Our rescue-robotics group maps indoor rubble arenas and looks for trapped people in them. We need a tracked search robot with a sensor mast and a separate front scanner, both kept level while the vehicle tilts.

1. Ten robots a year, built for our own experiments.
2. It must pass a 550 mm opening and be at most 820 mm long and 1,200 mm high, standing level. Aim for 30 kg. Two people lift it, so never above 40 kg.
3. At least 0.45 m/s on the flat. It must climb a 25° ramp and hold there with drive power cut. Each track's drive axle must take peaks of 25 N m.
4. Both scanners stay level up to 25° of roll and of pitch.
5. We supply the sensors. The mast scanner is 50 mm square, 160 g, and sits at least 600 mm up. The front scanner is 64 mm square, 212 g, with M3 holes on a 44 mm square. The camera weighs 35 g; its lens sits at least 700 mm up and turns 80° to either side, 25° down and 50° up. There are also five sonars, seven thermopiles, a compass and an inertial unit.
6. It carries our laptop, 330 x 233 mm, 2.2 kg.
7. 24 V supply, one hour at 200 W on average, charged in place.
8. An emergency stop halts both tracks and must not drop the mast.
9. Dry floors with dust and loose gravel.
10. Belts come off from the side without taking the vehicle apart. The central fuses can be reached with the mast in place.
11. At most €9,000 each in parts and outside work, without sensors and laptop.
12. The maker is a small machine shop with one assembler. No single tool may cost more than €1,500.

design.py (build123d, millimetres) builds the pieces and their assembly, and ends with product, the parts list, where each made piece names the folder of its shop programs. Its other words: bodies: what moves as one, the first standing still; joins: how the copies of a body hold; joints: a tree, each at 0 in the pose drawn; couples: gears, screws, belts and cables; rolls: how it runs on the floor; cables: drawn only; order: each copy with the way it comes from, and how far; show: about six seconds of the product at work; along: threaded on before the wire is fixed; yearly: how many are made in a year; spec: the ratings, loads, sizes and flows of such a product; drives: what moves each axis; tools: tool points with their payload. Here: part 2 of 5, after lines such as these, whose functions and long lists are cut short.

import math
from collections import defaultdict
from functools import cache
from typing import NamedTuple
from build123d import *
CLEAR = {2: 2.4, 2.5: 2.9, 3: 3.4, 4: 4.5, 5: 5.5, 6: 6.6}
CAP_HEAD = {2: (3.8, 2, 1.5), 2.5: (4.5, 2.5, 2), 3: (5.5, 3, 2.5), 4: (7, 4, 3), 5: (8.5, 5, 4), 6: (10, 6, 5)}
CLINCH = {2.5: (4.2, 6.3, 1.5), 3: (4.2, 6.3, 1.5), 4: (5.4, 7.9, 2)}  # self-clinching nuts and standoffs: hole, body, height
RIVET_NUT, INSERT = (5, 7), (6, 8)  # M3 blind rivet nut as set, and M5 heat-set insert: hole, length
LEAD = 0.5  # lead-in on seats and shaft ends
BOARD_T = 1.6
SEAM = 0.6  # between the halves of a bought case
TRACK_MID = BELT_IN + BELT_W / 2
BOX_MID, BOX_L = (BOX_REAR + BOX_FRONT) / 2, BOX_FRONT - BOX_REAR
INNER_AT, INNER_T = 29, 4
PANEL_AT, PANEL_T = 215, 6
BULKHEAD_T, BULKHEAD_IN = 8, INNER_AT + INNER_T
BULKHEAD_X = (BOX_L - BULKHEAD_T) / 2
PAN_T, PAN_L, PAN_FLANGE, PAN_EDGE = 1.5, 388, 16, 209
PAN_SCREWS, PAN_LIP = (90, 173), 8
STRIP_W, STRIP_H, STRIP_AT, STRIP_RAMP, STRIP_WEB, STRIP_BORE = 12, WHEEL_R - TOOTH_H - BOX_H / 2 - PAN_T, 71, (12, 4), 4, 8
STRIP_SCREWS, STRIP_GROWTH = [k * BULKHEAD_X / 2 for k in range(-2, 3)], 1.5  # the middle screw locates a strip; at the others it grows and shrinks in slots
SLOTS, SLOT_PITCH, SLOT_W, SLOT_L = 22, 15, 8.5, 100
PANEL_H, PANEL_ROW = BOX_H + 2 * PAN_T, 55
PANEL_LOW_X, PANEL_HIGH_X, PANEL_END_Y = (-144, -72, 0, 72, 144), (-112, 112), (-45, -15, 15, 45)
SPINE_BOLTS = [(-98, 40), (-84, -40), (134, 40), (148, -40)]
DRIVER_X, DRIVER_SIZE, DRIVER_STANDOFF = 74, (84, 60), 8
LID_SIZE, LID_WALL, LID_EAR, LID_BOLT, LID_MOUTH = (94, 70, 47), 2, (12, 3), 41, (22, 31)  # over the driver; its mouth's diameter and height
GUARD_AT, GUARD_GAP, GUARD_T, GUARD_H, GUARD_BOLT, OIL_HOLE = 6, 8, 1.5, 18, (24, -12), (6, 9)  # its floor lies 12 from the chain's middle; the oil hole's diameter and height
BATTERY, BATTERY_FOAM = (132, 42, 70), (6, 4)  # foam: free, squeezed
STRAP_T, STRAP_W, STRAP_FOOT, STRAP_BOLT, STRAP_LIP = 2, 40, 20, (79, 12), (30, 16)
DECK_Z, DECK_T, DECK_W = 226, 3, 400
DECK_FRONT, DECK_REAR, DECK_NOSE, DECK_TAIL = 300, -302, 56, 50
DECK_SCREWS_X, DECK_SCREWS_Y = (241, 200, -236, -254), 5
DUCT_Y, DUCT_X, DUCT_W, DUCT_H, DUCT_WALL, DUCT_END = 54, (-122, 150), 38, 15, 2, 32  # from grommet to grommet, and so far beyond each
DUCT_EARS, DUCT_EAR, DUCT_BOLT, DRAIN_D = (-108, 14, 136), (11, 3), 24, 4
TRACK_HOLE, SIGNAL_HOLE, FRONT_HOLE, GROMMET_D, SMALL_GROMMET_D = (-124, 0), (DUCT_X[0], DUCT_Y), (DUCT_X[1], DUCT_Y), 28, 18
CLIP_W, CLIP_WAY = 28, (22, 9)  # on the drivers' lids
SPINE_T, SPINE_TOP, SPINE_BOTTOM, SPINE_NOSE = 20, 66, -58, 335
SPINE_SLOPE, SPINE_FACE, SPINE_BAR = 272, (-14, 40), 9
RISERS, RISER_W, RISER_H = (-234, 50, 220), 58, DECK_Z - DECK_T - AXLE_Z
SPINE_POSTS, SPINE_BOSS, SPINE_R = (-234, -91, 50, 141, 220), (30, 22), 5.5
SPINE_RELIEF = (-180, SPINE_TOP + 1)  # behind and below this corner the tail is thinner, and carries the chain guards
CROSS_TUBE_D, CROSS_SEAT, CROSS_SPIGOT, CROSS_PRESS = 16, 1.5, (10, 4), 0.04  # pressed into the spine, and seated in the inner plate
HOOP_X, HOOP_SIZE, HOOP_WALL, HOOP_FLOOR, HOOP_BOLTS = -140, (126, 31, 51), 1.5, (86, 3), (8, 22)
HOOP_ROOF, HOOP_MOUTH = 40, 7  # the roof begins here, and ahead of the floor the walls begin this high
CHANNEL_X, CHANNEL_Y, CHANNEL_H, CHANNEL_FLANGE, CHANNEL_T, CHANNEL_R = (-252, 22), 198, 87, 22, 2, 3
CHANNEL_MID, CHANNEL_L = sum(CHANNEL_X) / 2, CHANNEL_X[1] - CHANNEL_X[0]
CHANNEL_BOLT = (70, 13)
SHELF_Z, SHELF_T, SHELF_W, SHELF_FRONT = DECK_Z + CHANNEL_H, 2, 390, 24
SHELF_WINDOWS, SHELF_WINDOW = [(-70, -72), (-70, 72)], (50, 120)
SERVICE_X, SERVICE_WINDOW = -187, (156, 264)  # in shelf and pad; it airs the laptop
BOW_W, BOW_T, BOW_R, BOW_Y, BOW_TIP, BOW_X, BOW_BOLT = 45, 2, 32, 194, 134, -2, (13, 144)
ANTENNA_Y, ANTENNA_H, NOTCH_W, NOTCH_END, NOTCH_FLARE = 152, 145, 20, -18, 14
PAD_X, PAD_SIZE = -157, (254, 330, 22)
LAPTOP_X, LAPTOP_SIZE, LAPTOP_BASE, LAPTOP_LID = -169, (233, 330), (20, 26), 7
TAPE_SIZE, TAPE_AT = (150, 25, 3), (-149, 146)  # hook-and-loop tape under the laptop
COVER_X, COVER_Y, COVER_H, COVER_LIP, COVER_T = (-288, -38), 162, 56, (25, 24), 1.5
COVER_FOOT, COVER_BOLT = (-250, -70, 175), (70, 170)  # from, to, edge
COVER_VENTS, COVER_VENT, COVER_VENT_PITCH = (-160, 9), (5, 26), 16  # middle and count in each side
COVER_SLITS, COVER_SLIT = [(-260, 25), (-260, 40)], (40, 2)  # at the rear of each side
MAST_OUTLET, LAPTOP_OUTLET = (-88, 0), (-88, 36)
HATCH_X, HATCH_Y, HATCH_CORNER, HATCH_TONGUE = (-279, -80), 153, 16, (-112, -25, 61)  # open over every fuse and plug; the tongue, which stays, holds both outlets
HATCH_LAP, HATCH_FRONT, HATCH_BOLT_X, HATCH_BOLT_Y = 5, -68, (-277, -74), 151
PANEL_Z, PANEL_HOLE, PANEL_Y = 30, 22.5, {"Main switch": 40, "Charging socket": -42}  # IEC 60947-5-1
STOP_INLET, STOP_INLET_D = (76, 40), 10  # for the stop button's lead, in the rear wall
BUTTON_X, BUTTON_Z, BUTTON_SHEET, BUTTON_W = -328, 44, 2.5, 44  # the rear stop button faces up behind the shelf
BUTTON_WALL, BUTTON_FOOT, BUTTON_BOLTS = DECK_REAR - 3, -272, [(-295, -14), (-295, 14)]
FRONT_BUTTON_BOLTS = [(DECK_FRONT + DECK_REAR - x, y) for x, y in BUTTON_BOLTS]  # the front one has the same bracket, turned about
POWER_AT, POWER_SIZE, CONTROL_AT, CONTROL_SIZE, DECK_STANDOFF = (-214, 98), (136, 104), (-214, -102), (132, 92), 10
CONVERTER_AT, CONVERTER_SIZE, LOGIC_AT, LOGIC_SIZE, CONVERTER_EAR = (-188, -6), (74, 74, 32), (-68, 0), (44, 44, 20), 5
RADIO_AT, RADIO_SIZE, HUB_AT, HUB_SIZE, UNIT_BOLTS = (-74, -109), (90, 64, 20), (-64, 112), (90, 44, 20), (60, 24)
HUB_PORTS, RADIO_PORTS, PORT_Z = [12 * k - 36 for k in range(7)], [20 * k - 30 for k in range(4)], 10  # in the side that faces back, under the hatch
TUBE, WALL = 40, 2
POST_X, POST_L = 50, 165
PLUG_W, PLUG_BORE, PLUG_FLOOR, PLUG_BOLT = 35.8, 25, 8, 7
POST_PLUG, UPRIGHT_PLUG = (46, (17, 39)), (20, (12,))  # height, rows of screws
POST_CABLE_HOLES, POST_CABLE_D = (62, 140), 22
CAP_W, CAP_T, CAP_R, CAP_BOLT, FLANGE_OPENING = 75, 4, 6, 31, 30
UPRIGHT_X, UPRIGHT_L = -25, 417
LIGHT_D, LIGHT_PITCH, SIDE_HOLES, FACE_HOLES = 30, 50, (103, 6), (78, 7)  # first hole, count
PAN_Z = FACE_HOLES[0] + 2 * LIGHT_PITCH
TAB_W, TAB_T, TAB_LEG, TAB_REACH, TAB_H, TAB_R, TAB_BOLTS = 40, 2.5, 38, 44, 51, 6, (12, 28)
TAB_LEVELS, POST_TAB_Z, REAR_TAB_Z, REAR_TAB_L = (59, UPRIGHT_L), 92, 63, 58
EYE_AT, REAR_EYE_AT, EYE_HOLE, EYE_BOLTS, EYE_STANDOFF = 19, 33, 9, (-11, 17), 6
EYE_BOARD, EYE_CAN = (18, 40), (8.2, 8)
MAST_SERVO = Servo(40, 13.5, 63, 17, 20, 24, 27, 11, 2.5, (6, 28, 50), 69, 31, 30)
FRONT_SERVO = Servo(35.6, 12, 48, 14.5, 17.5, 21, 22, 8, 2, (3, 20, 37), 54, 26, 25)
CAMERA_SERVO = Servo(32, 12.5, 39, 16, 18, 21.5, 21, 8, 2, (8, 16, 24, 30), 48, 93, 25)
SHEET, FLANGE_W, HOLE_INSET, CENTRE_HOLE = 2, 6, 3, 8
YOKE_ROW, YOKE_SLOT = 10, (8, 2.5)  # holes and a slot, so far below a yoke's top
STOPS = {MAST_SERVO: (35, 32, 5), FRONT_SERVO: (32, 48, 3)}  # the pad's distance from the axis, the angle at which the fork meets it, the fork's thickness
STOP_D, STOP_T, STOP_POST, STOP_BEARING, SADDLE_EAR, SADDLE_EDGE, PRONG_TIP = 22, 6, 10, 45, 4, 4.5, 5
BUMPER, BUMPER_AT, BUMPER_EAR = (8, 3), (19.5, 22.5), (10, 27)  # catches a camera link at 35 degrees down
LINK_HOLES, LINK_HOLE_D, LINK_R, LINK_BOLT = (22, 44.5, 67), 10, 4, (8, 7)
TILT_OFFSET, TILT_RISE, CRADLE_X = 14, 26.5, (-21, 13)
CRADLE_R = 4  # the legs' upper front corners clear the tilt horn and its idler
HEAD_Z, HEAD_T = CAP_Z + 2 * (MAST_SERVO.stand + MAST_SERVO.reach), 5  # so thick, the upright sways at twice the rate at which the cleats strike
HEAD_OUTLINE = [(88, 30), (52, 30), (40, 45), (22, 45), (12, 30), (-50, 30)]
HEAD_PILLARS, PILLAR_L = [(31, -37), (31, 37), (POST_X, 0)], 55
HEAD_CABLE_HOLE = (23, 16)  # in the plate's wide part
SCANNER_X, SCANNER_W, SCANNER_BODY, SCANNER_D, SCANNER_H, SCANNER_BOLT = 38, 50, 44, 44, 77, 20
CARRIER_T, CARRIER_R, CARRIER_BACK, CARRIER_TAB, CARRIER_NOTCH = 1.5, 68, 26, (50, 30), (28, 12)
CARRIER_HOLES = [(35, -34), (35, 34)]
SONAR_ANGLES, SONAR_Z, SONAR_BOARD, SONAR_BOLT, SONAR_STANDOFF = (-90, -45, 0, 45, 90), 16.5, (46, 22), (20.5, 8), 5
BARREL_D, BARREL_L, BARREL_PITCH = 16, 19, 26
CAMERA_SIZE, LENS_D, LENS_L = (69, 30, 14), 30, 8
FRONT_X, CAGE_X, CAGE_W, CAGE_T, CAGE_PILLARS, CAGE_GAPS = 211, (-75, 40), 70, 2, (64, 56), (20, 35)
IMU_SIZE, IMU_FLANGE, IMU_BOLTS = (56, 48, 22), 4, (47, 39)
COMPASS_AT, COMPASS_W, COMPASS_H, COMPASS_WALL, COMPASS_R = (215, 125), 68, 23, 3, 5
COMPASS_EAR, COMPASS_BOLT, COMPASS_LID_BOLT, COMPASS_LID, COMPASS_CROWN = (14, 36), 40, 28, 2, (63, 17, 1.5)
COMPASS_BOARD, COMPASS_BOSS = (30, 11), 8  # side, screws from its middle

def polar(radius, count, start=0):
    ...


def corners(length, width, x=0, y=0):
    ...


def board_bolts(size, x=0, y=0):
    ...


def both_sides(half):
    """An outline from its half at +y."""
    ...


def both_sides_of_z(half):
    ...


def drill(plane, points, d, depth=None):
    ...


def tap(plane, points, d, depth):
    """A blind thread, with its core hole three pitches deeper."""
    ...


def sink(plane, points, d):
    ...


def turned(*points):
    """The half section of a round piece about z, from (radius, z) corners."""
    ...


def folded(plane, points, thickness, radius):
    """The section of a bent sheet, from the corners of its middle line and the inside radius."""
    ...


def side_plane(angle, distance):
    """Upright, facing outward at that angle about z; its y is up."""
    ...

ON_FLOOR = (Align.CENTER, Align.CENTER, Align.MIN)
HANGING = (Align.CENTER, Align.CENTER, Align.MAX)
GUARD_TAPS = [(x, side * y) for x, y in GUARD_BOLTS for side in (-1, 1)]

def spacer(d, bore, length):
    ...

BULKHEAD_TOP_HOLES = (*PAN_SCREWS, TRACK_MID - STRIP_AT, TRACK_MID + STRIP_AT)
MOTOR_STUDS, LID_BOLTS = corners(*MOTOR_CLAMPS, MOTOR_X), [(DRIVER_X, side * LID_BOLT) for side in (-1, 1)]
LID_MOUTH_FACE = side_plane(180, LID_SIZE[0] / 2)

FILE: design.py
@cache
def make_driver_lid():
    """Bedded in silicone on the inner plate, as are the leads in its grommet"""
    length, width, height = LID_SIZE
    with BuildPart() as lid:
        with BuildSketch():
            SlotCenterToCenter(2 * LID_BOLT, LID_EAR[0], rotation=90)
        extrude(amount=LID_EAR[1])
        with BuildSketch():
            RectangleRounded(length, width, 2 * LID_WALL)
        extrude(amount=height)
        with BuildSketch():
            RectangleRounded(length - 2 * LID_WALL, width - 2 * LID_WALL, LID_WALL)
        extrude(amount=height - LID_WALL, mode=Mode.SUBTRACT)
        drill(LID_MOUTH_FACE, [(0, LID_MOUTH[1])], LID_MOUTH[0], LID_WALL)
        drill(Plane.XY, [(0, y) for _, y in LID_BOLTS], CLEAR[3])
    return lid.part


PAN_FLANGE_FACE, PAN_FLANGE_ROW = Plane.XZ.offset(PAN_T - PANEL_AT), PANEL_H / 2 - PANEL_ROW
PAN_FLANGE_HOLES = [(x, PAN_FLANGE_ROW) for x in (*PANEL_LOW_X, *PANEL_HIGH_X)]
STRAP_BOLTS = corners(2 * STRAP_BOLT[0], 2 * STRAP_BOLT[1])
STRIP_NUTS = [(x, TRACK_MID + side * STRIP_AT) for x in STRIP_SCREWS[1:-1] for side in (-1, 1)]


@cache
def make_pan():
    """Closed floor and roof of a track: y runs outward, and the lipped flange carries the slotted panel and the outer slide strip."""
    flange_l, mid = BOX_L - 2 * BULKHEAD_T - 1, PAN_T / 2
    section = [(INNER_AT, mid), (PANEL_AT - mid, mid), (PANEL_AT - mid, PAN_FLANGE - mid), (PANEL_AT - PAN_LIP, PAN_FLANGE - mid)]
    with BuildPart() as pan:
        extrude(folded(Plane.YZ, section, PAN_T, PAN_T), flange_l / 2, both=True)
        with BuildSketch():
            with Locations((0, (INNER_AT + PAN_EDGE) / 2)):
                RectangleRounded(PAN_L, PAN_EDGE - INNER_AT, 3)
        extrude(amount=PAN_T)
        drill(Plane.XY, [(end * BULKHEAD_X, y) for end in (-1, 1) for y in BULKHEAD_TOP_HOLES], CLEAR[4])
        drill(Plane.XY, [*[(x, TRACK_MID + y) for x, y in STRAP_BOLTS], *STRIP_NUTS], CLINCH[4][0])
        drill(PAN_FLANGE_FACE, PAN_FLANGE_HOLES, CLINCH[4][0], PAN_T)
    return pan.part


@cache
def make_slide_strip():
    with BuildPart() as strip:
        with BuildSketch():
            Polygon((-PAN_L / 2, 0), (PAN_L / 2, 0), (PAN_L / 2, STRIP_H - STRIP_RAMP[1]), (PAN_L / 2 - STRIP_RAMP[0], STRIP_H),
                    (STRIP_RAMP[0] - PAN_L / 2, STRIP_H), (-PAN_L / 2, STRIP_H - STRIP_RAMP[1]), align=None)
        extrude(amount=STRIP_W / 2, both=True)
        for width, depth in ((STRIP_BORE, STRIP_H - STRIP_WEB), (CLEAR[4], STRIP_H)):
            with BuildSketch(Plane.XZ.offset(-STRIP_H)):
                Circle(width / 2)
                with Locations(*[(x, 0) for x in STRIP_SCREWS if x]):
                    SlotCenterToCenter(2 * STRIP_GROWTH, width)
            extrude(amount=depth, mode=Mode.SUBTRACT)
    return strip.part


PANEL_ROW_BOLTS = [*[(x, -PANEL_ROW) for x in PANEL_LOW_X], *[(x, PANEL_ROW) for x in PANEL_HIGH_X]]
PANEL_END_BOLTS = [(end * BULKHEAD_X, y) for end in (-1, 1) for y in PANEL_END_Y]
PANEL_BOLTS = PANEL_ROW_BOLTS + PANEL_END_BOLTS


@cache
def make_slotted_panel():
    with BuildPart() as panel:
        with BuildSketch():
            Rectangle(BOX_L + 2, PANEL_H)
            with GridLocations(SLOT_PITCH, 0, SLOTS, 1):
                SlotOverall(SLOT_L, SLOT_W, rotation=90, mode=Mode.SUBTRACT)
        extrude(amount=PANEL_T)
        drill(Plane.XY, PANEL_BOLTS, CLEAR[4])
    return panel.part


STRAP_H = BATTERY[1] + BATTERY_FOAM[1] + STRAP_T


@cache
def make_battery_strap():
    wall, half = BATTERY[0] / 2 + 0.5 + STRAP_T / 2, STRAP_T / 2
    side = [(wall + STRAP_FOOT + half, half), (wall, half), (wall, STRAP_H - half)]
    with BuildPart() as strap:
        extrude(folded(Plane.XZ, both_sides_of_z(side), STRAP_T, STRAP_T), STRAP_W / 2, both=True)
        lip = BATTERY[2] / 2 + 0.5 + half
        extrude(folded(Plane.YZ, both_sides_of_z([(lip, STRAP_H - STRAP_LIP[1]), (lip, STRAP_H - half)]), STRAP_T, STRAP_T), STRAP_LIP[0] / 2, both=True)
        drill(Plane.XY, STRAP_BOLTS, CLEAR[4])
    return strap.part


@cache
def make_battery_foam():
    with BuildPart() as foam:
        with BuildSketch():
            RectangleRounded(BATTERY[0] - 12, STRAP_W, 3)
        extrude(amount=BATTERY_FOAM[0])
    return foam.part


@cache
def make_battery():
    with BuildPart() as pack:
        Box(BATTERY[0], BATTERY[2], BATTERY[1], align=ON_FLOOR)
        fillet(pack.edges().filter_by(Axis.Y), 4)
    return pack.part


SPINE_HOLES = [(x, side * y) for x, y in SPINE_BOLTS for side in (-1, 1)]
DECK_BOLTS = [(x, side * DECK_SCREWS_Y) for x in DECK_SCREWS_X for side in (-1, 1)]
POST_BOLTS = [(POST_X - PLUG_BOLT, 0), (POST_X + PLUG_BOLT, 0)]
RISER_TAP, RISER_HEAD = 11, 16
HOOP_TAPS = [(0, HOOP_X + x) for x in HOOP_BOLTS]


def is_pointed(face, vertex):
    """Whether two straight sides meet there, so that a cutter would leave the corner round."""
    return sum(e.geom_type == GeomType.LINE and e.distance_to(vertex) < 1e-6 for e in face.edges()) == 2


@cache
def make_spine():
    nose = [(SPINE_SLOPE, SPINE_BOTTOM), (SPINE_NOSE, SPINE_FACE[0]), (SPINE_NOSE, SPINE_FACE[1]), (SPINE_SLOPE, SPINE_TOP)]
    keel = both_sides_of_z(nose)
    with BuildPart() as spine:
        with BuildSketch() as outline:
            Polygon(*keel, align=None)
            with Locations(*[(x, 0) for x in RISERS]):
                Rectangle(RISER_W, RISER_H, align=(Align.CENTER, Align.MIN))
            fillet([v for v in outline.vertices() if v.Y < RISER_H - 1], SPINE_R)
        extrude(amount=SPINE_T / 2, both=True)
        with BuildSketch() as windows:
            Polygon(*keel, align=None)
            offset(amount=-SPINE_BAR, kind=Kind.INTERSECTION)
            for x in SPINE_POSTS:
                with Locations((x, 0)):
                    Rectangle(SPINE_BAR, 2 * RISER_H, mode=Mode.SUBTRACT)
            for (x0, y), (x1, _) in zip(SPINE_BOLTS[::2], SPINE_BOLTS[1::2]):
                with Locations(*[((x0 + x1) / 2, side * (y + 2 * SPINE_BAR - SPINE_BOSS[1] / 2)) for side in (-1, 1)]):
                    RectangleRounded(SPINE_BOSS[0], SPINE_BOSS[1] + SPINE_BAR, 2, mode=Mode.SUBTRACT)
            with Locations(*[(x, SPINE_TOP) for x in RISERS]):
                Rectangle(RISER_W - 2 * SPINE_BAR, RISER_H - RISER_HEAD - SPINE_TOP, align=(Align.CENTER, Align.MIN))
            fillet([v for face in windows.faces() for v in face.vertices() if is_pointed(face, v)], SPINE_R)
        extrude(amount=SPINE_T / 2, both=True, mode=Mode.SUBTRACT)
        with BuildSketch(Plane.XY.offset(GUARD_AT)) as relief:
            with Locations(SPINE_RELIEF):
                RectangleRounded(SPINE_NOSE, 2 * RISER_H, SPINE_T / 2, align=Align.MAX)
        extrude(amount=SPINE_T, mode=Mode.SUBTRACT)
        extrude(relief.sketch.moved(Pos(0, 0, -2 * GUARD_AT)), -SPINE_T, mode=Mode.SUBTRACT)
        drill(Plane.XY, SPINE_HOLES, 6)
        for face in (Plane.XY, Plane.XY.rotated((180, 0, 0))):
            with Locations(*[face.offset(SPINE_T / 2).location * Pos(*p) for p in SPINE_BOLTS]):
                Hole(CROSS_SPIGOT[0] / 2, CROSS_SPIGOT[1] + LEAD)
        drill(Plane.XY, GUARD_TAPS, 4)
        drill(Plane.ZX.offset(SPINE_TOP), HOOP_TAPS, 4, SPINE_BAR + 1)
        top = Plane.ZX.offset(RISER_H)
        tap(top, [(y, x) for x, y in DECK_BOLTS], 4, RISER_TAP)
        drill(top, [(y, x) for x, y in POST_BOLTS], 5, RISER_HEAD + 2)
    return spine.part


@cache
def make_cable_hoop():
    """A duct on the spine: the tracks' leads come in from below at its front, and it keeps them off the belts as far as the deck"""
    length, width, height = HOOP_SIZE
    from_rear = (Align.MIN, Align.CENTER, Align.MIN)
    with BuildPart() as hoop:
        with BuildSketch(Plane.YZ):
            with Locations((0, height / 2)):
                RectangleRounded(width, height, 2 * HOOP_WALL)
                RectangleRounded(width - 2 * HOOP_WALL, height - 2 * HOOP_FLOOR[1], HOOP_WALL, mode=Mode.SUBTRACT)
        extrude(amount=length)
        with Locations((HOOP_FLOOR[0], 0, 0)):
            Box(length, width, HOOP_MOUTH, align=from_rear, mode=Mode.SUBTRACT)
        with Locations((0, 0, height / 2)):
            Box(HOOP_ROOF, width - 2 * HOOP_WALL, height, align=from_rear, mode=Mode.SUBTRACT)
        drill(Plane.XY, [(x, 0) for x in HOOP_BOLTS], CLEAR[4])
    return hoop.part


def circuit_board(size):
    with BuildPart() as board:
        with BuildSketch():
            Rectangle(*size)
        extrude(amount=BOARD_T)
        drill(Plane.XY, board_bolts(size), 3.2)
    return board.part


@cache
def make_driver_board():
    return circuit_board(DRIVER_SIZE)


@cache
def make_power_board():
    return circuit_board(POWER_SIZE)


@cache
def make_control_board():
    return circuit_board(CONTROL_SIZE)


# ---------------------------------------------------------------- deck and shelf
CHANNEL_BOLTS = corners(2 * CHANNEL_BOLT[0], 2 * (CHANNEL_Y - CHANNEL_BOLT[1]), CHANNEL_MID)
BOW_BOLTS = corners(2 * BOW_BOLT[0], 2 * BOW_BOLT[1], BOW_X)
BOXED_BOLTS = [*corners(*UNIT_BOLTS[::-1], *RADIO_AT), *corners(*UNIT_BOLTS[::-1], *HUB_AT)]
CONVERTER_BOLTS = [(x, y + side * (size[1] / 2 + CONVERTER_EAR)) for (x, y), size in ((CONVERTER_AT, CONVERTER_SIZE), (LOGIC_AT, LOGIC_SIZE)) for side in (-1, 1)]
COVER_BOLTS = corners(2 * COVER_BOLT[0], 2 * COVER_BOLT[1], sum(COVER_FOOT[:2]) / 2)
COMPASS_BOLTS = [(COMPASS_AT[0] + end * COMPASS_BOLT, COMPASS_AT[1]) for end in (-1, 1)]
DECK_STANDOFFS = [*board_bolts(POWER_SIZE, *POWER_AT), *board_bolts(CONTROL_SIZE, *CONTROL_AT)]
DUCT_BOLTS = [(x, DUCT_Y + side * DUCT_BOLT) for x in DUCT_EARS for side in (-1, 1)]
DECK_TAPS = [*corners(*CAGE_PILLARS, FRONT_X), *COVER_BOLTS, *CONVERTER_BOLTS, *COMPASS_BOLTS, *DUCT_BOLTS]


@cache
def make_deck():
    half = DECK_W / 2
    with BuildPart() as deck:
        with BuildSketch():
            Polygon(*both_sides([(DECK_FRONT, half - DECK_NOSE), (DECK_FRONT - DECK_NOSE, half), (DECK_REAR + DECK_TAIL, half), (DECK_REAR, half - DECK_TAIL)]), align=None)
        extrude(amount=-DECK_T)
        drill(Plane.XY, DECK_BOLTS, CLEAR[4])
        drill(Plane.XY, POST_BOLTS, CLEAR[5])
        drill(Plane.XY, [*CHANNEL_BOLTS, *BOW_BOLTS, *BOXED_BOLTS, *BUTTON_BOLTS, *FRONT_BUTTON_BOLTS], CLEAR[4])
        drill(Plane.XY, DECK_STANDOFFS, CLINCH[3][0])
        drill(Plane.XY, DECK_TAPS, 3)
        drill(Plane.XY, [TRACK_HOLE, SIGNAL_HOLE, FRONT_HOLE], GROMMET_D)
    return deck.part


@cache
def make_cable_duct():
    """A trough under the deck, over both grommets: it keeps the front's leads from the left belt, and stones slide off its ends"""
    rear, front = DUCT_X[0] - DUCT_END, DUCT_X[1] + DUCT_END
    with BuildPart() as duct:
        with BuildSketch():
            with Locations(*[(x, 0) for x in DUCT_EARS]):
                SlotCenterToCenter(2 * DUCT_BOLT, DUCT_EAR[0], rotation=90)
        extrude(amount=-DUCT_EAR[1])
        for wall, mode in ((0, Mode.ADD), (DUCT_WALL, Mode.SUBTRACT)):
            depth, end = DUCT_H - wall, wall * math.sqrt(2)
            with BuildSketch(Plane.XZ):
                Polygon((rear + end, 0), (rear + end + depth, -depth), (front - end - depth, -depth), (front - end, 0), align=None)
            extrude(amount=DUCT_W / 2 - wall, both=True, mode=mode)
        drill(Plane.XY, [(x, y - DUCT_Y) for x, y in DUCT_BOLTS], CLEAR[3])
        drill(Plane.XY, [(x, 0) for x in DUCT_EARS], DRAIN_D)
    return duct.part


@cache
def make_channel():
    mid = CHANNEL_T / 2
    with BuildPart() as channel:
        extrude(folded(Plane.YZ, [(CHANNEL_FLANGE, mid), (mid, mid), (mid, CHANNEL_H - mid), (CHANNEL_FLANGE, CHANNEL_H - mid)], CHANNEL_T, CHANNEL_R), CHANNEL_L / 2, both=True)
        drill(Plane.XY, [(end * CHANNEL_BOLT[0], CHANNEL_BOLT[1]) for end in (-1, 1)], CLINCH[4][0])
    return channel.part


BOW_LIP = BOW_Y - BOW_TIP
BOW_NUTS = [(end * BOW_BOLT[0], BOW_Y - BOW_BOLT[1]) for end in (-1, 1)]


@cache
def make_shelf_bow():
    """Stands inside a channel and carries an antenna."""
    mid = BOW_T / 2
    with BuildPart() as bow:
        extrude(folded(Plane.YZ, [(BOW_LIP, mid), (mid, mid), (mid, CHANNEL_H - mid), (BOW_LIP, CHANNEL_H - mid)], BOW_T, BOW_R), BOW_W / 2, both=True)
        fillet(bow.edges().filter_by(Axis.Z).group_by(Axis.Y)[-1], 5)
        drill(Plane.XY.offset(BOW_T), BOW_NUTS, CLINCH[4][0], BOW_T)
        drill(Plane.XY.offset(CHANNEL_H), [(0, BOW_Y - ANTENNA_Y)], CLEAR[6], BOW_T)
    return bow.part


@cache
def make_shelf():
    half = SHELF_W / 2
    with BuildPart() as shelf:
        with BuildSketch() as outline:
            Polygon(*both_sides([(SHELF_FRONT, half), (DECK_REAR + DECK_TAIL - 3, half), (DECK_REAR, half - DECK_TAIL + 3)]), align=None)
            with Locations((SHELF_FRONT, ANTENNA_Y), (SHELF_FRONT, -ANTENNA_Y)):
                SlotOverall(2 * (SHELF_FRONT - NOTCH_END), NOTCH_W, mode=Mode.SUBTRACT)
            mouth = outline.vertices().group_by(Axis.X)[-1]
            fillet([v for v in mouth if abs(v.Y) < ANTENNA_Y], NOTCH_FLARE)
            fillet([v for v in outline.vertices().group_by(Axis.X)[-1] if abs(v.Y) > ANTENNA_Y], 3)
            with Locations(*SHELF_WINDOWS):
                RectangleRounded(*SHELF_WINDOW, 10, mode=Mode.SUBTRACT)
            with Locations((SERVICE_X, 0)):
                RectangleRounded(*SERVICE_WINDOW, 10, mode=Mode.SUBTRACT)
        extrude(amount=SHELF_T)
        drill(Plane.XY, CHANNEL_BOLTS, CLEAR[4])
    return shelf.part


@cache
def make_laptop_pad():
    with BuildPart() as pad:
        with BuildSketch():
            Rectangle(*PAD_SIZE[:2])
            with Locations((SERVICE_X - PAD_X, 0)):
                RectangleRounded(*SERVICE_WINDOW, 10, mode=Mode.SUBTRACT)
        extrude(amount=PAD_SIZE[2])
    return pad.part


@cache
def make_laptop_tape():
    with BuildPart() as tape:
        Box(*TAPE_SIZE, align=ON_FLOOR)
    return tape.part


LAPTOP_PORTS = [(x, LAPTOP_SIZE[1] / 2, 12) for x in (70, 45, 20)]


@cache
def make_laptop():
    end, width = LAPTOP_SIZE[0] / 2, LAPTOP_SIZE[1]
    rear, front = LAPTOP_BASE
    with BuildPart() as laptop:
        with BuildSketch(Plane.XZ):
            with BuildLine():
                Polyline((-end, 6), (-end, rear), (end, front), (end, 0), (55 - end, 0))
                TangentArc((55 - end, 0), (-end, 6), tangent=(-1, 0))
            make_face()
        extrude(amount=width / 2, both=True)
        seam = Plane(origin=(0, 0, (rear + front) / 2), x_dir=(2 * end, 0, front - rear), z_dir=(rear - front, 0, 2 * end))
        with Locations(seam):
            Box(2 * end - 4, width - 4, 2)
        with BuildPart(mode=Mode.PRIVATE) as lid:
            Box(2 * end, width, LAPTOP_LID - 1, align=ON_FLOOR)
            chamfer(lid.faces().sort_by(Axis.Z)[-1].edges(), 2.5)
        add(seam.offset(1).location * lid.part)
        with Locations(*[(end - 5, side * (width / 2 - 18), front + 3) for side in (-1, 1)]):  # hinges
            Cylinder(6, 12, rotation=(90, 0, 0))
        with Locations(*LAPTOP_PORTS):
            Box(14, 4, 7, mode=Mode.SUBTRACT)
    return laptop.part


@cache
def make_antenna():
    with BuildPart() as antenna:
        Cylinder(3, 9, align=HANGING)
        Cylinder(6.5, 34, align=ON_FLOOR)
        with BuildSketch(Plane.XY.offset(30)):
            RectangleRounded(11, 19, 4)
        extrude(amount=ANTENNA_H - 30)
        with BuildSketch(Plane.YZ):
            Polygon((-10, ANTENNA_H - 8), (-3, ANTENNA_H + 1), (-10, ANTENNA_H + 1), align=None)
            Polygon((10, ANTENNA_H - 3), (10, ANTENNA_H + 1), (6, ANTENNA_H + 1), align=None)
        extrude(amount=6, both=True, mode=Mode.SUBTRACT)
        with Locations((5.5, 0, 43)):  # slit of the knuckle
            Box(2, 3, 18, mode=Mode.SUBTRACT)
        with Locations((0, -9.5, ANTENNA_H - 20)):  # seam of the blade's halves
            Box(SEAM, 2 * SEAM, 30, mode=Mode.SUBTRACT)
    return antenna.part


def boxed_unit(size, ports):
    with BuildPart() as unit:
        Box(*size, align=ON_FLOOR)
        fillet(unit.edges().filter_by(Axis.Z), 5)
        drill(Plane.YX, corners(*UNIT_BOLTS[::-1]), 4, 8)
        with Locations(*[(x, -size[1] / 2, PORT_Z) for x in ports]):
            Box(5, 4, 12, mode=Mode.SUBTRACT)
    return unit.part


@cache
def make_access_point():
    return boxed_unit(RADIO_SIZE, RADIO_PORTS)


@cache
def make_hub():
    return boxed_unit(HUB_SIZE, HUB_PORTS)


@cache
def make_converter(size):
    bolt = size[1] / 2 + CONVERTER_EAR
    with BuildPart() as converter:
        Box(*size, align=ON_FLOOR)
        with Locations((0, 0, size[2])), GridLocations(6, 0, size[0] // 6 - 1, 1):
            Box(3, size[1], 10, mode=Mode.SUBTRACT)
        with BuildSketch():
            SlotCenterToCenter(2 * bolt, 11, rotation=90)
        extrude(amount=3)
        drill(Plane.XY, [(0, -bolt), (0, bolt)], CLEAR[3])
    return converter.part


HATCH_NUTS = [(x, side * HATCH_BOLT_Y) for x in HATCH_BOLT_X for side in (-1, 1)]


def hatch_outline(lap, front):
    """Of the cover's opening, or of the hatch that laps it; either is notched round the tongue."""
    rear, half, (tip, right, left) = HATCH_X[0] - lap, HATCH_Y + lap, HATCH_TONGUE
    with BuildSketch() as outline:
        Polygon((rear, -half), (front, -half), (front, right + lap), (tip + lap, right + lap), (tip + lap, left - lap), (front, left - lap), (front, half), (rear, half), align=None)
    return outline.sketch


@cache
def make_cover():
    (rear, front), t, mid = COVER_X, COVER_T, COVER_T / 2
    step, top, zone = front - COVER_LIP[0], COVER_H - mid, 2 * t
    with BuildPart() as cover:
        extrude(folded(Plane.XZ, [(rear + mid, 0), (rear + mid, top), (step - mid, top), (step - mid, COVER_LIP[1] - mid), (front - mid, COVER_LIP[1] - mid), (front - mid, 0)], t, t),
                COVER_Y - t - 0.5, dir=(0, 1, 0))
        with Locations(((rear + step) / 2, COVER_Y, COVER_H)):  # room for the side's bend, and a relief at each corner
            Box(step - rear, 2 * zone, 2 * (zone + t), mode=Mode.SUBTRACT)
            with GridLocations(step - rear, 0, 2, 1):
                Box(2 * (zone + t), 2 * (zone + t), 2 * (zone + t), mode=Mode.SUBTRACT)
        extrude(folded(Plane.YZ.offset(rear + zone + t), [(COVER_Y - 2 * zone, top), (COVER_Y - mid, top), (COVER_Y - mid, top - 2 * zone)], t, t), step - rear - 2 * (zone + t), dir=(1, 0, 0))
        extrude(folded(Plane.YZ.offset(COVER_FOOT[0]), [(COVER_Y - mid, 2 * zone), (COVER_Y - mid, mid), (COVER_FOOT[2], mid)], t, t), COVER_FOOT[1] - COVER_FOOT[0], dir=(1, 0, 0))
        with BuildSketch(Plane.XZ.offset(-COVER_Y)):
            Polygon((rear, zone), (front, zone), (front, COVER_LIP[1]), (step, COVER_LIP[1]), (step, COVER_H - zone), (rear, COVER_H - zone), align=None)
            with Locations((COVER_VENTS[0], COVER_H / 2)), GridLocations(COVER_VENT_PITCH, 0, COVER_VENTS[1], 1):
                SlotOverall(COVER_VENT[1], COVER_VENT[0], rotation=90, mode=Mode.SUBTRACT)
            with Locations(*COVER_SLITS):
                SlotOverall(*COVER_SLIT, mode=Mode.SUBTRACT)
        extrude(amount=t)
        mirror(about=Plane.XZ)
        drill(Plane.XY.offset(COVER_H), [MAST_OUTLET, LAPTOP_OUTLET], GROMMET_D, t)
        drill(Plane.ZY.offset(-rear), [(PANEL_Z, y) for y in PANEL_Y.values()], PANEL_HOLE, t)
        drill(Plane.ZY.offset(-rear), [STOP_INLET[::-1]], STOP_INLET_D, t)
        drill(Plane.XY.offset(t), COVER_BOLTS, CLEAR[3], t)
        with BuildSketch(Plane.XY.offset(COVER_H)) as opening:
            add(hatch_outline(0, HATCH_X[1]))
            chamfer(opening.vertices().group_by(Axis.X)[0], HATCH_CORNER)
            fillet(opening.vertices(), 4)
        extrude(amount=-t, mode=Mode.SUBTRACT)
        drill(Plane.XY.offset(COVER_H), HATCH_NUTS, CLINCH[3][0], t)
    return cover.part


@cache
def make_hatch():
    with BuildPart() as hatch:
        with BuildSketch() as outline:
            add(hatch_outline(HATCH_LAP, HATCH_FRONT))
            fillet(outline.vertices(), 5)
        extrude(amount=COVER_T)
        drill(Plane.XY, HATCH_NUTS, CLEAR[3])
    return hatch.part


@cache
def make_button_bracket():
    """A Z from under either end of the deck; at the tail it holds the button clear of the shelf's edge."""
    mid = BUTTON_SHEET / 2
    foot, wall, top = -DECK_T - mid, BUTTON_WALL - mid, BUTTON_Z - mid
    with BuildPart() as bracket:
        extrude(folded(Plane.XZ, [(BUTTON_FOOT, foot), (wall, foot), (wall, top), (BUTTON_X - BUTTON_W / 2, top)], BUTTON_SHEET, BUTTON_SHEET), BUTTON_W / 2, both=True)
        fillet(bracket.edges().filter_by(Axis.Z).group_by(Axis.X)[0], 10)
        drill(Plane.XY, [(BUTTON_X, 0)], PANEL_HOLE)
        drill(Plane.XY, BUTTON_BOLTS, CLINCH[4][0])
    return bracket.part


PANEL_BODY = [(0, -32), (10, -32), (10, -14), (11, -14), (11, 0), (14.5, 0)]  # behind the panel, with its M22 neck


@cache
def make_stop_button():
    with BuildPart() as button:
        revolve(turned(*PANEL_BODY, (14.5, 8), (9, 8), (9, 13), (16, 13), (16, 19), (11, 23), (0, 24)))
    return button.part


@cache
def make_main_switch():
    with BuildPart() as switch:
        revolve(turned(*PANEL_BODY, (14.5, 4), (11, 6), (0, 6)))
        Box(20, 6, 14, align=ON_FLOOR)
    return switch.part


@cache
def make_charging_socket():
    with BuildPart() as socket:
        revolve(turned(*PANEL_BODY, (14.5, 3), (9, 3), (9, -8), (0, -8)))
    return socket.part


@cache
def make_panel_nut():
    return spacer(28, 22, 6)


@cache
def make_grommet(d, panel):
    lip, neck, bore = d / 2 + max(d // 14, 1), d / 2, d / 2 - 2
    with BuildPart() as grommet:
        revolve(turned((bore, 2), (lip, 2), (lip, 0), (neck, 0), (neck, -panel), (lip, -panel), (lip, -panel - 2), (bore, -panel - 2)))
    return grommet.part


@cache
def make_cable_clip():
    with BuildPart() as clip:
        Box(CLIP_W, CLIP_W, 1.5, align=ON_FLOOR)
        Box(10, CLIP_WAY[0] + 3, CLIP_WAY[1] + 3, align=ON_FLOOR)
        with Locations((0, 0, 1.5)):
            Box(10, *CLIP_WAY, align=ON_FLOOR, mode=Mode.SUBTRACT)
    return clip.part

@cache
def make_compass_housing():
    inside = COMPASS_W - 2 * COMPASS_WALL
    with BuildPart() as housing:
        with BuildSketch():
            RectangleRounded(COMPASS_W, COMPASS_W, COMPASS_R)
        extrude(amount=COMPASS_H)
        with BuildSketch():
            root, tip = COMPASS_W / 2 - 2, COMPASS_W / 2 + COMPASS_EAR[0]
            Polygon(*both_sides([(tip, COMPASS_EAR[1] / 2), (root, root), (-root, root), (-tip, COMPASS_EAR[1] / 2)]), align=None)
        extrude(amount=COMPASS_WALL)
        with BuildSketch(Plane.XY.offset(COMPASS_WALL)) as room:
            Rectangle(inside, inside)
            chamfer(room.vertices(), 13)
            with Locations((0, COMPASS_BOARD[1]), (0, -COMPASS_BOARD[1])):
                Circle(3.75, mode=Mode.SUBTRACT)
        extrude(amount=COMPASS_H, mode=Mode.SUBTRACT)
        drill(Plane.XY.offset(COMPASS_H), [(0, 0)], 3 * COMPASS_BOARD[1], COMPASS_H - COMPASS_WALL - COMPASS_BOSS)
        drill(Plane.XY.offset(COMPASS_WALL + COMPASS_BOSS), [(0, COMPASS_BOARD[1]), (0, -COMPASS_BOARD[1])], 2.3, 9)
        drill(Plane.XY.offset(COMPASS_H), corners(2 * COMPASS_LID_BOLT, 2 * COMPASS_LID_BOLT), 2.3, 10)
        drill(Plane.XY, [(-COMPASS_BOLT, 0), (COMPASS_BOLT, 0)], CLEAR[3])
        drill(Plane.XZ.offset(COMPASS_W / 2), [(0, COMPASS_H / 2)], 5, COMPASS_WALL)  # for its lead
    return housing.part


@cache
def make_compass_lid():
    across, corner, rise = COMPASS_CROWN
    with BuildPart() as lid:
        with BuildSketch():
            RectangleRounded(COMPASS_W, COMPASS_W, COMPASS_R)
        extrude(amount=COMPASS_LID)
        chamfer(lid.faces().sort_by(Axis.Z)[-1].edges(), COMPASS_LID / 2)
        with BuildSketch(Plane.XY.offset(COMPASS_LID)) as crown:
            Rectangle(across, across)
            chamfer(crown.vertices(), corner)
        extrude(amount=rise)
        drill(Plane.XY, corners(2 * COMPASS_LID_BOLT, 2 * COMPASS_LID_BOLT), CLEAR[3])
    return lid.part


@cache
def make_compass():
    with BuildPart() as module:
        Box(COMPASS_BOARD[0], COMPASS_BOARD[0], BOARD_T, align=ON_FLOOR)
        Box(COMPASS_BOARD[0] - 6, 12, 6, align=ON_FLOOR)
        drill(Plane.XY, [(0, COMPASS_BOARD[1]), (0, -COMPASS_BOARD[1])], 3.2)
    return module.part


# ---------------------------------------------------------------- post, upright and sensor tabs
TUBE_FACES = {angle: side_plane(angle, TUBE / 2) for angle in (0, 90, 180, 270)}  # front, left, rear, right


def square_tube(length):
    with BuildPart() as tube:
        with BuildSketch():
            Rectangle(TUBE, TUBE)
            Rectangle(TUBE - 2 * WALL, TUBE - 2 * WALL, mode=Mode.SUBTRACT)
        extrude(amount=length)
    return tube.part


def plug(height, rows, floor_hole):
    with BuildPart() as cup:
        with BuildSketch() as outline:
            Rectangle(PLUG_W, PLUG_W)
            chamfer(outline.vertices(), 3)
        extrude(amount=height)
        chamfer(cup.faces().sort_by(Axis.Z)[-1].edges(), LEAD)
        drill(Plane.XY.offset(height), [(0, 0)], PLUG_BORE, height - PLUG_FLOOR)
        drill(Plane.XY, [(-PLUG_BOLT, 0), (PLUG_BOLT, 0)], floor_hole)
        for angle in (0, 90):
            drill(TUBE_FACES[angle], [(0, z) for z in rows], 4)
    return cup.part


@cache
def make_post_plug():
    return plug(*POST_PLUG, CLEAR[5])


@cache
def make_upright_plug():
    return plug(*UPRIGHT_PLUG, 5)


POST_TAB_HOLES = [(0, POST_TAB_Z + z) for z in TAB_BOLTS]


@cache
def make_post():
    with BuildPart() as post:
        add(square_tube(POST_L))
        for angle in (0, 90):
            drill(TUBE_FACES[angle], [(0, z) for z in POST_PLUG[1]], CLEAR[4])
        drill(TUBE_FACES[90], POST_TAB_HOLES, RIVET_NUT[0])
        drill(TUBE_FACES[180], [(0, z) for z in POST_CABLE_HOLES], POST_CABLE_D, WALL)
    return post.part


CAP_BOLTS = [(i * CAP_BOLT, j * CAP_BOLT) for i in (-1, 0, 1) for j in (-1, 0, 1) if i or j]


@cache
def make_post_flange():
    with BuildPart() as flange:
        with BuildSketch():
            RectangleRounded(CAP_W, CAP_W, CAP_R)
            RectangleRounded(FLANGE_OPENING, FLANGE_OPENING, 4, mode=Mode.SUBTRACT)
        extrude(amount=CAP_T)
        drill(Plane.XY, CAP_BOLTS, 3)
    return flange.part


def foot_bolts(servo):
    return polar(servo.ring, 4, 45)


@cache
def make_cap_plate():
    with BuildPart() as cap:
        with BuildSketch():
            RectangleRounded(CAP_W, CAP_W, CAP_R)
        extrude(amount=CAP_T)
        sink(Plane.XY.offset(CAP_T), CAP_BOLTS, 3)
        drill(Plane.XY, foot_bolts(MAST_SERVO), CLEAR[2.5])
    return cap.part


SIDE_LIGHTS = [(0, SIDE_HOLES[0] + k * LIGHT_PITCH) for k in range(SIDE_HOLES[1])]
REAR_LIGHTS = [(0, FACE_HOLES[0] + k * LIGHT_PITCH) for k in range(FACE_HOLES[1])]
FRONT_LIGHTS = [p for p in REAR_LIGHTS if p[1] != PAN_Z]  # the pan servo sits on whole wall
SIDE_TAB_HOLES = [(0, level - z) for level in TAB_LEVELS for z in TAB_BOLTS]
REAR_TAB_HOLES = [(0, REAR_TAB_Z - z) for z in TAB_BOLTS]
PAN_FOOT_HOLES = [(y, PAN_Z + z) for y, z in foot_bolts(CAMERA_SERVO)]


@cache
def make_upright():
    with BuildPart() as upright:
        add(square_tube(UPRIGHT_L))
        drill(TUBE_FACES[90], SIDE_LIGHTS, LIGHT_D)
        drill(TUBE_FACES[0], FRONT_LIGHTS, LIGHT_D, WALL)
        drill(TUBE_FACES[180], REAR_LIGHTS, LIGHT_D, WALL)
        for angle in (0, 90):
            drill(TUBE_FACES[angle], [(0, z) for z in UPRIGHT_PLUG[1]], CLEAR[4])
        drill(TUBE_FACES[90], SIDE_TAB_HOLES, RIVET_NUT[0])
        drill(TUBE_FACES[180], REAR_TAB_HOLES, RIVET_NUT[0], WALL)
        drill(TUBE_FACES[0], PAN_FOOT_HOLES, CLEAR[2.5], WALL)
    return upright.part


# Where a thermopile looks out of a tab: z along its view, y toward the tab's free end
SIDE_EYE = Plane(origin=(0, TAB_REACH, EYE_AT), x_dir=(-1, 0, 0), z_dir=(0, 1, 0))
REAR_EYE = Plane(origin=(0, REAR_EYE_AT, 0))


def tab(line, eye):
    with BuildPart() as sheet:
        extrude(folded(Plane.YZ, [(TAB_T / 2, -TAB_LEG), (TAB_T / 2, -TAB_T / 2), *line], TAB_T, TAB_T), TAB_W / 2, both=True)
        fillet(sheet.edges().filter_by(Axis(eye.origin, eye.z_dir)).group_by(Axis(eye.origin, eye.y_dir))[-1], TAB_R)
        fillet(sheet.edges().filter_by(Axis.Y).group_by(Axis.Z)[0], TAB_R / 2)
        drill(Plane.XZ, [(0, -z) for z in TAB_BOLTS], CLEAR[3], TAB_T)
        drill(eye, [(0, 0)], EYE_HOLE, TAB_T)
        drill(eye, [(0, y) for y in EYE_BOLTS], CLINCH[2.5][0], TAB_T)
    return sheet.part


@cache
def make_sensor_tab():
    return tab([(TAB_REACH - TAB_T / 2, -TAB_T / 2), (TAB_REACH - TAB_T / 2, TAB_H)], SIDE_EYE)


@cache
def make_rear_tab():
    return tab([(REAR_TAB_L, -TAB_T / 2)], REAR_EYE)


EYE_BOARD_Y = sum(EYE_BOLTS) / 2


@cache
def make_thermopile_board():
    with BuildPart() as board:
        with BuildSketch():
            with Locations((0, EYE_BOARD_Y)):
                Rectangle(*EYE_BOARD)
        extrude(amount=BOARD_T)
        drill(Plane.XY, [(0, y) for y in EYE_BOLTS], 2.7)
    return board.part


@cache
def make_thermopile():
    with BuildPart() as can:
        Cylinder(EYE_CAN[0] / 2, EYE_CAN[1], align=ON_FLOOR)
        drill(Plane.XY.offset(EYE_CAN[1]), [(0, 0)], 5, 1)
    return can.part


# ---------------------------------------------------------------- servos and their brackets
def flange_holes(servo, below):
    return [(side * (servo.width / 2 - HOLE_INSET), -z) for side in (-1, 1) for z in below]


def servo_socket(servo):
    """The middle of the bus sockets in the case's side."""
    return 11 - servo.bottom


@cache
def make_servo(servo):
    nose = servo.width / 2 - FLANGE_W - 0.5
    with BuildPart() as case:
        with BuildSketch(Plane.YZ) as body:
            with Locations((0, servo.top)):
                Rectangle(servo.width, servo.top + servo.bottom, align=(Align.CENTER, Align.MAX))
            chamfer(body.vertices().group_by(Axis.Y)[-1], 4.5)
        extrude(amount=servo.flange, both=True)
        with BuildSketch(Plane.YZ):  # gear case, with a shoulder under the horn
            with Locations((0, -servo.yoke_w / 2 + 3)):
                Rectangle(2 * nose, servo.bottom - servo.yoke_w / 2 - 2, align=(Align.CENTER, Align.MAX))
            Circle(servo.yoke_w / 2 + 2, mode=Mode.SUBTRACT)
            Circle(servo.horn_d / 2 - 2)
        extrude(amount=servo.face, both=True)
        with Locations(*[(0, side * servo.width / 2, (servo.top - servo.bottom) / 2 - 2) for side in (-1, 1)]):  # waist between the flanges
            Box(2 * servo.flange - 12, 3, servo.top + servo.bottom - 9, mode=Mode.SUBTRACT)
        with Locations(*[(x, side * servo.width / 2, servo_socket(servo)) for side in (-1, 1) for x in (-4, 4)]):
            Box(6, 7, 13, mode=Mode.SUBTRACT)
        with Locations(*[(0, side * (servo.width / 2 - 1.5), z) for side in (-1, 1) for z in (servo_socket(servo) + 9, servo.top - 12)]):  # seams of the side covers
            Box(2 * servo.flange - 12, 2 * SEAM, SEAM, mode=Mode.SUBTRACT)
        drill(Plane.YZ, [(0, 0)], 8.1)
        for face in (Plane.YZ, Plane(origin=(0, 0, 0), x_dir=(0, -1, 0), z_dir=(-1, 0, 0))):
            drill(face.offset(servo.flange), flange_holes(servo, servo.holes), servo.screw, 5)
    return case.part


@cache
def make_servo_horn(servo):
    """Horn and idler, on the output's axis."""
    with BuildPart() as horn:
        with Locations(Plane.YZ.offset(servo.horn)):
            Cylinder(servo.horn_d / 2, servo.horn - servo.face - 0.1, align=HANGING)
        drill(Plane.YZ, polar(servo.ring, 8), servo.screw)
        mirror(about=Plane.YZ)
        with Locations(Plane.YZ):
            Cylinder(4, 2 * servo.horn)
    return horn.part


@cache
def make_foot(servo):
    """Holds a servo by its flanges; the gear case stands in the notch of each leg."""
    leg, mid, top = servo.flange + SHEET / 2, SHEET / 2, servo.stand - servo.holes[-1] + 4
    with BuildPart() as foot:
        extrude(folded(Plane.XZ, [(-leg, top), (-leg, mid), (leg, mid), (leg, top)], SHEET, SHEET), servo.width / 2, both=True)
        with BuildSketch(Plane.YZ):
            with Locations((0, servo.stand - servo.bottom + 4.5)):
                Rectangle(servo.width - 2 * FLANGE_W, top, align=(Align.CENTER, Align.MIN))
        extrude(amount=servo.horn, both=True, mode=Mode.SUBTRACT)
        drill(Plane.YZ, [(y, servo.stand + z) for y, z in flange_holes(servo, servo.holes[-1:])], CLEAR[servo.screw])
        drill(Plane.XY, foot_bolts(servo), CLINCH[2.5][0])
    return foot.part


def horn_bracket(servo, end, radius):
    """A leg on the horn, folded over at the servo's reach; end is the rest of its middle line."""
    leg, top, half = servo.horn + SHEET / 2, servo.reach - SHEET / 2, servo.yoke_w / 2
    with BuildPart() as bracket:
        extrude(folded(Plane.XZ, [(leg, -half), (leg, top), *end], SHEET, radius), half, both=True)
        fillet(bracket.edges().filter_by(Axis.X).group_by(Axis.Z)[0], half - 2)
        drill(Plane.YZ, polar(servo.ring, 8), CLEAR[servo.screw])
        drill(Plane.YZ, [(0, 0)], CENTRE_HOLE)
    return bracket.part


@cache
def make_yoke(servo):
    leg = -servo.horn - SHEET / 2
    with BuildPart() as bracket:
        add(horn_bracket(servo, [(leg, servo.reach - SHEET / 2), (leg, -servo.yoke_w / 2)], SHEET))
        drill(Plane.XY.offset(servo.reach), polar(servo.ring, 8), CLEAR[2.5], SHEET)
        drill(Plane.XY.offset(servo.reach), [(0, 0)], CENTRE_HOLE, SHEET)
        drill(Plane.YZ, [(side * servo.ring, servo.reach - YOKE_ROW) for side in (-1, 1)], CLEAR[servo.screw])
        with BuildSketch(Plane.YZ):
            with Locations((0, servo.reach - YOKE_ROW)):
                SlotOverall(*YOKE_SLOT)
        extrude(amount=leg - SHEET, both=True, mode=Mode.SUBTRACT)
    return bracket.part


def stop_post(servo):
    """On the servo's face, below the axis and toward its +y."""
    return polar(STOPS[servo][0], 1, STOP_BEARING - 90)[0]


def stop_seat(servo):
    """From the case's middle to the face under the pad."""
    return servo.horn + SHEET - LEAD


@cache
def make_stop_pad():
    return spacer(STOP_D, STOP_POST + 0.2, STOP_T)


@cache
def make_stop_saddle(servo, side):
    """Bridges the gear case on the servo's +x or -x face, and holds the pad on a post."""
    high, low, post = SADDLE_EDGE - servo.holes[0], -servo.holes[1] - SADDLE_EDGE, stop_post(servo)
    half, gears, below_yoke = servo.width / 2 - HOLE_INSET + SADDLE_EDGE, servo.width - 2 * FLANGE_W, -servo.yoke_w / 2 - 3
    holes = flange_holes(servo, servo.holes[:2])
    with BuildPart() as saddle:
        with BuildSketch(Plane.YZ.offset(servo.flange)):
            Polygon((-half, high), (-half, low), (half, low), post, (post[0] + STOP_D / 4, post[1] + STOP_D / 4), (half, high), align=None)
            with Locations(post):
                Circle(STOP_POST / 2 + 3)
        extrude(amount=stop_seat(servo) - servo.flange)
        with Locations((0, 0, below_yoke)):
            Box(4 * servo.horn, gears, servo.bottom, align=ON_FLOOR, mode=Mode.SUBTRACT)
        Box(2 * servo.face + 0.6, gears, 2 * servo.bottom, mode=Mode.SUBTRACT)
        with Locations((servo.flange + SADDLE_EAR, 0, below_yoke)):  # the yoke's leg swings over the ears
            Box(servo.horn, 2 * servo.width, servo.bottom, align=(Align.MIN, Align.CENTER, Align.MIN), mode=Mode.SUBTRACT)
        with Locations(*[Plane.YZ.offset(stop_seat(servo)).location * Pos(*p) for p in holes]):
            CounterBoreHole(CLEAR[servo.screw] / 2, CAP_HEAD[servo.screw][0] / 2 + 0.3, stop_seat(servo) - servo.flange - SADDLE_EAR)
        with Locations(Plane.YZ.offset(stop_seat(servo)).location * Pos(*post)):
            Cylinder(STOP_POST / 2, STOP_T, align=ON_FLOOR)
        if side < 0:
            mirror(about=Plane.YZ, mode=Mode.REPLACE)
    return saddle.part


def fork_bolts(servo):
    return polar(servo.ring, 4, 45 - STOP_BEARING)


@cache
def make_stop_fork(servo):
    """Its x points at the pad, between two radial prongs."""
    radius, angle, thickness = STOPS[servo]
    hub, tip, spread = servo.yoke_w / 2, radius + 3, angle + math.degrees(math.asin(STOP_D / 2 / radius))
    with BuildPart() as fork:
        with BuildSketch():
            with Locations(Rot(0, 0, spread)):
                Polygon((0, 0), (tip, 0), (tip, PRONG_TIP), (0, hub), align=None)
            mirror(about=Plane.XZ)
            Circle(hub)
        extrude(amount=thickness)
        drill(Plane.XY, fork_bolts(servo), CLEAR[servo.screw])
        drill(Plane.XY, [(0, 0)], CENTRE_HOLE)
    return fork.part


def make_mast_roll_saddle():
    return make_stop_saddle(MAST_SERVO, -1)


def make_mast_pitch_saddle():
    return make_stop_saddle(MAST_SERVO, 1)


def make_front_roll_saddle():
    return make_stop_saddle(FRONT_SERVO, -1)


def make_front_pitch_saddle():
    return make_stop_saddle(FRONT_SERVO, 1)


def make_mast_fork():
    return make_stop_fork(MAST_SERVO)


def make_front_fork():
    return make_stop_fork(FRONT_SERVO)


def make_mast_foot():
    return make_foot(MAST_SERVO)


def make_front_foot():
    return make_foot(FRONT_SERVO)


def make_pan_foot():
    return make_foot(CAMERA_SERVO)


def make_mast_yoke():
    return make_yoke(MAST_SERVO)


def make_front_yoke():
    return make_yoke(FRONT_SERVO)


CAMERA_BOLTS = corners(2 * LINK_BOLT[0], 2 * LINK_BOLT[1])


@cache
def make_camera_link():
    with BuildPart() as link:
        add(horn_bracket(CAMERA_SERVO, [(0.5, CAMERA_SERVO.reach - SHEET / 2)], LINK_R))
        drill(Plane.XY.offset(CAMERA_SERVO.reach), CAMERA_BOLTS[2:], CLEAR[2.5], SHEET)
        drill(Plane.YZ, [(0, z) for z in LINK_HOLES], LINK_HOLE_D)
    return link.part


CRADLE_HOLES = [(TILT_OFFSET - z, TILT_RISE - CAMERA_SERVO.width / 2 + HOLE_INSET) for z in CAMERA_SERVO.holes[1::2]]


@cache
def make_tilt_cradle():
    """Stands on the pan horn and holds the tilt servo on its side."""
    leg, mid, top = CAMERA_SERVO.flange + SHEET / 2, SHEET / 2, TILT_RISE - CAMERA_SERVO.width / 2 + FLANGE_W - 0.5
    with BuildPart() as cradle:
        extrude(folded(Plane.YZ.offset(CRADLE_X[0]), [(-leg, top), (-leg, mid), (leg, mid), (leg, top)], SHEET, SHEET), CRADLE_X[1] - CRADLE_X[0], dir=(1, 0, 0))
        fillet(cradle.edges().filter_by(Axis.Y).group_by(Axis.Z)[-1].group_by(Axis.X)[-1], CRADLE_R)
        with BuildSketch():  # the bumper's ear, with a relief beside the bend
            with Locations((CRADLE_X[1], 0)):
                Rectangle(BUMPER_EAR[0] + SHEET, leg - 2 * SHEET, align=Align.MIN)
            with Locations((CRADLE_X[1] + SHEET, 0)):
                Rectangle(*BUMPER_EAR, align=Align.MIN)
        extrude(amount=SHEET)
        drill(Plane.XY, foot_bolts(CAMERA_SERVO), CLEAR[2])
        drill(Plane.XY, [(0, 0)], CENTRE_HOLE)
        drill(Plane.XZ, CRADLE_HOLES, CLEAR[2])
    return cradle.part


@cache
def make_camera():
    """It looks along z; the lens is at the lower end of the upright body."""
    height, width, depth = CAMERA_SIZE
    with BuildPart() as camera:
        with BuildSketch() as body:
            Circle(width / 2)
            Rectangle(width, height - width / 2, align=(Align.CENTER, Align.MIN))
            fillet(body.vertices().group_by(Axis.Y)[-1], 3)
        extrude(amount=depth)
        chamfer(camera.faces().sort_by(Axis.Z)[-1].edges(), 2)
        with BuildSketch(Plane.XY.offset(depth / 2)):  # seam of the case's halves
            add(body.sketch)
            add(offset(body.sketch, -SEAM, mode=Mode.PRIVATE), mode=Mode.SUBTRACT)
        extrude(amount=SEAM, mode=Mode.SUBTRACT)
        revolve(turned((0, depth - 3), (LENS_D / 2 - 0.5, depth - 3), (LENS_D / 2 - 0.5, depth + LENS_L - 3), (LENS_D / 2 - 3, depth + LENS_L),
                       (9.5, depth + LENS_L), (8, depth + LENS_L - 2), (0, depth + LENS_L - 1)))
        with Locations((0, 24, depth)):
            Box(2, 12, 2, mode=Mode.SUBTRACT)
        drill(Plane.YX, [(y, x) for x, y in CAMERA_BOLTS], 2.5, 6)
    return camera.part


# ---------------------------------------------------------------- head
HEAD_RING = [(POST_X + x, y) for x, y in polar(MAST_SERVO.ring, 8)]
UPRIGHT_BOLTS = [(UPRIGHT_X - PLUG_BOLT, 0), (UPRIGHT_X + PLUG_BOLT, 0)]


@cache
def make_head_plate():
    with BuildPart() as plate:
        with BuildSketch() as outline:
            Polygon(*both_sides(HEAD_OUTLINE), align=None)
            fillet(outline.vertices(), 5)
        extrude(amount=HEAD_T)
        drill(Plane.XY, HEAD_RING, 2.5)
        drill(Plane.XY, HEAD_PILLARS, CLEAR[3])
        drill(Plane.XY, UPRIGHT_BOLTS, CLEAR[5])
        drill(Plane.XY, [HEAD_CABLE_HOLE], SMALL_GROMMET_D)
    return plate.part


SONAR_FACES = [side_plane(angle, CARRIER_R) for angle in SONAR_ANGLES]
SONAR_BOLTS = [(-SONAR_BOLT[0], SONAR_BOLT[1]), (SONAR_BOLT[0], -SONAR_BOLT[1])]
SCANNER_BOLTS = [(-SCANNER_BOLT, -SCANNER_BOLT), (SCANNER_BOLT, SCANNER_BOLT)]
CARRIER_STUDS = [(x - SCANNER_X, y) for x, y in HEAD_PILLARS]


@cache
def make_sonar_carrier():
    flat, mid = CARRIER_R - 3 * CARRIER_T, CARRIER_T / 2
    with BuildPart() as carrier:
        with BuildSketch():
            RegularPolygon(flat, 8, major_radius=False, rotation=22.5)
            with Locations((-CARRIER_BACK, 0)):
                Rectangle(2 * flat, 2 * flat, align=(Align.MAX, Align.CENTER), mode=Mode.SUBTRACT)
        extrude(amount=CARRIER_T)
        for angle, face in zip(SONAR_ANGLES, SONAR_FACES):
            upright = Plane.XZ.rotated((0, 0, angle))
            extrude(folded(upright, [(flat - 1, mid), (CARRIER_R - mid, mid), (CARRIER_R - mid, CARRIER_TAB[1])], CARRIER_T, CARRIER_T), CARRIER_TAB[0] / 2, both=True)
            with BuildSketch(face):
                with Locations((0, CARRIER_TAB[1])):
                    RectangleRounded(CARRIER_NOTCH[0], 2 * CARRIER_NOTCH[1], 2)
            extrude(amount=-CARRIER_T, mode=Mode.SUBTRACT)
            drill(face, [(x, SONAR_Z + y) for x, y in SONAR_BOLTS], CLINCH[2.5][0], CARRIER_T)
        drill(Plane.XY, [*SCANNER_BOLTS, *CARRIER_HOLES], CLEAR[3])
        drill(Plane.XY, CARRIER_STUDS, 3)
    return carrier.part


@cache
def make_sonar_board():
    with BuildPart() as board:
        Box(*SONAR_BOARD, BOARD_T, align=ON_FLOOR)
        with Locations((0, 7)):
            Box(12, 4, 3, align=HANGING)
        drill(Plane.XY, SONAR_BOLTS, 2.7)
    return board.part


@cache
def make_sonar_barrel():
    with BuildPart() as barrel:
        Cylinder(BARREL_D / 2, BARREL_L, align=ON_FLOOR)
        drill(Plane.XY.offset(BARREL_L), [(0, 0)], BARREL_D - 2.5, 3)
    return barrel.part


@cache
def make_scanner_body():
    with BuildPart() as body:
        with BuildSketch():
            RectangleRounded(SCANNER_W, SCANNER_W, 3)
        extrude(amount=SCANNER_BODY)
        drill(Plane.YX, SCANNER_BOLTS, 3, 6)
    return body.part


@cache
def make_scanner_optics():
    height = SCANNER_H - SCANNER_BODY - 1
    with BuildPart() as optics:
        with BuildSketch():
            RectangleRounded(SCANNER_W, SCANNER_W, 3)
        extrude(amount=4)
        chamfer(optics.faces().sort_by(Axis.Z)[-1].edges(), 2)
        revolve(turned((0, 4), (SCANNER_D / 2 + 0.5, 4), (SCANNER_D / 2 + 0.5, 13), (SCANNER_D / 2 - 1, 14), (SCANNER_D / 2, height), (0, height)))
    return optics.part


@cache
def make_scanner_cap():
    with BuildPart() as cap:
        Cylinder(SCANNER_D / 2, 1, align=ON_FLOOR)
    return cap.part


# ---------------------------------------------------------------- front stack
def cage_plate():
    with BuildPart() as plate:
        with BuildSketch():
            with Locations((sum(CAGE_X) / 2, 0)):
                RectangleRounded(CAGE_X[1] - CAGE_X[0], CAGE_W, 2)
        extrude(amount=CAGE_T)
        drill(Plane.XY, corners(*CAGE_PILLARS), CLEAR[3])
    return plate.part


@cache
def make_cage_floor():
    with BuildPart() as plate:
        add(cage_plate())
        drill(Plane.XY, corners(*IMU_BOLTS), CLINCH[3][0])
    return plate.part


@cache
def make_cage_roof():
    with BuildPart() as plate:
        add(cage_plate())
        drill(Plane.XY, foot_bolts(FRONT_SERVO), CLEAR[2.5])
    return plate.part


@cache
def make_inertial_unit():
    length, width, height = IMU_SIZE
    with BuildPart() as unit:
        with BuildSketch():
            RectangleRounded(length, width, 4)
        extrude(amount=IMU_FLANGE)
        with BuildSketch():
            Rectangle(length - 2, width - 2)
            with GridLocations(IMU_BOLTS[0] + 2, IMU_BOLTS[1] + 2, 2, 2):
                Circle(5, mode=Mode.SUBTRACT)
        extrude(amount=height)
        with BuildSketch(Plane.XY.offset(IMU_FLANGE + 2)):  # seam under the lid
            Rectangle(length, width)
            Rectangle(length - 2 - 2 * SEAM, width - 2 - 2 * SEAM, mode=Mode.SUBTRACT)
        extrude(amount=SEAM, mode=Mode.SUBTRACT)
        with Locations((length / 2 - 1, -6, IMU_FLANGE + 5)):  # sunk field in the front
            Box(2 * SEAM, 12, height, align=ON_FLOOR, mode=Mode.SUBTRACT)
        with Locations((-length / 2, 0, height / 2)):
            Cylinder(4.5, 12, rotation=(0, 90, 0))
        drill(Plane.XY, corners(*IMU_BOLTS), CLEAR[3])
    return unit.part
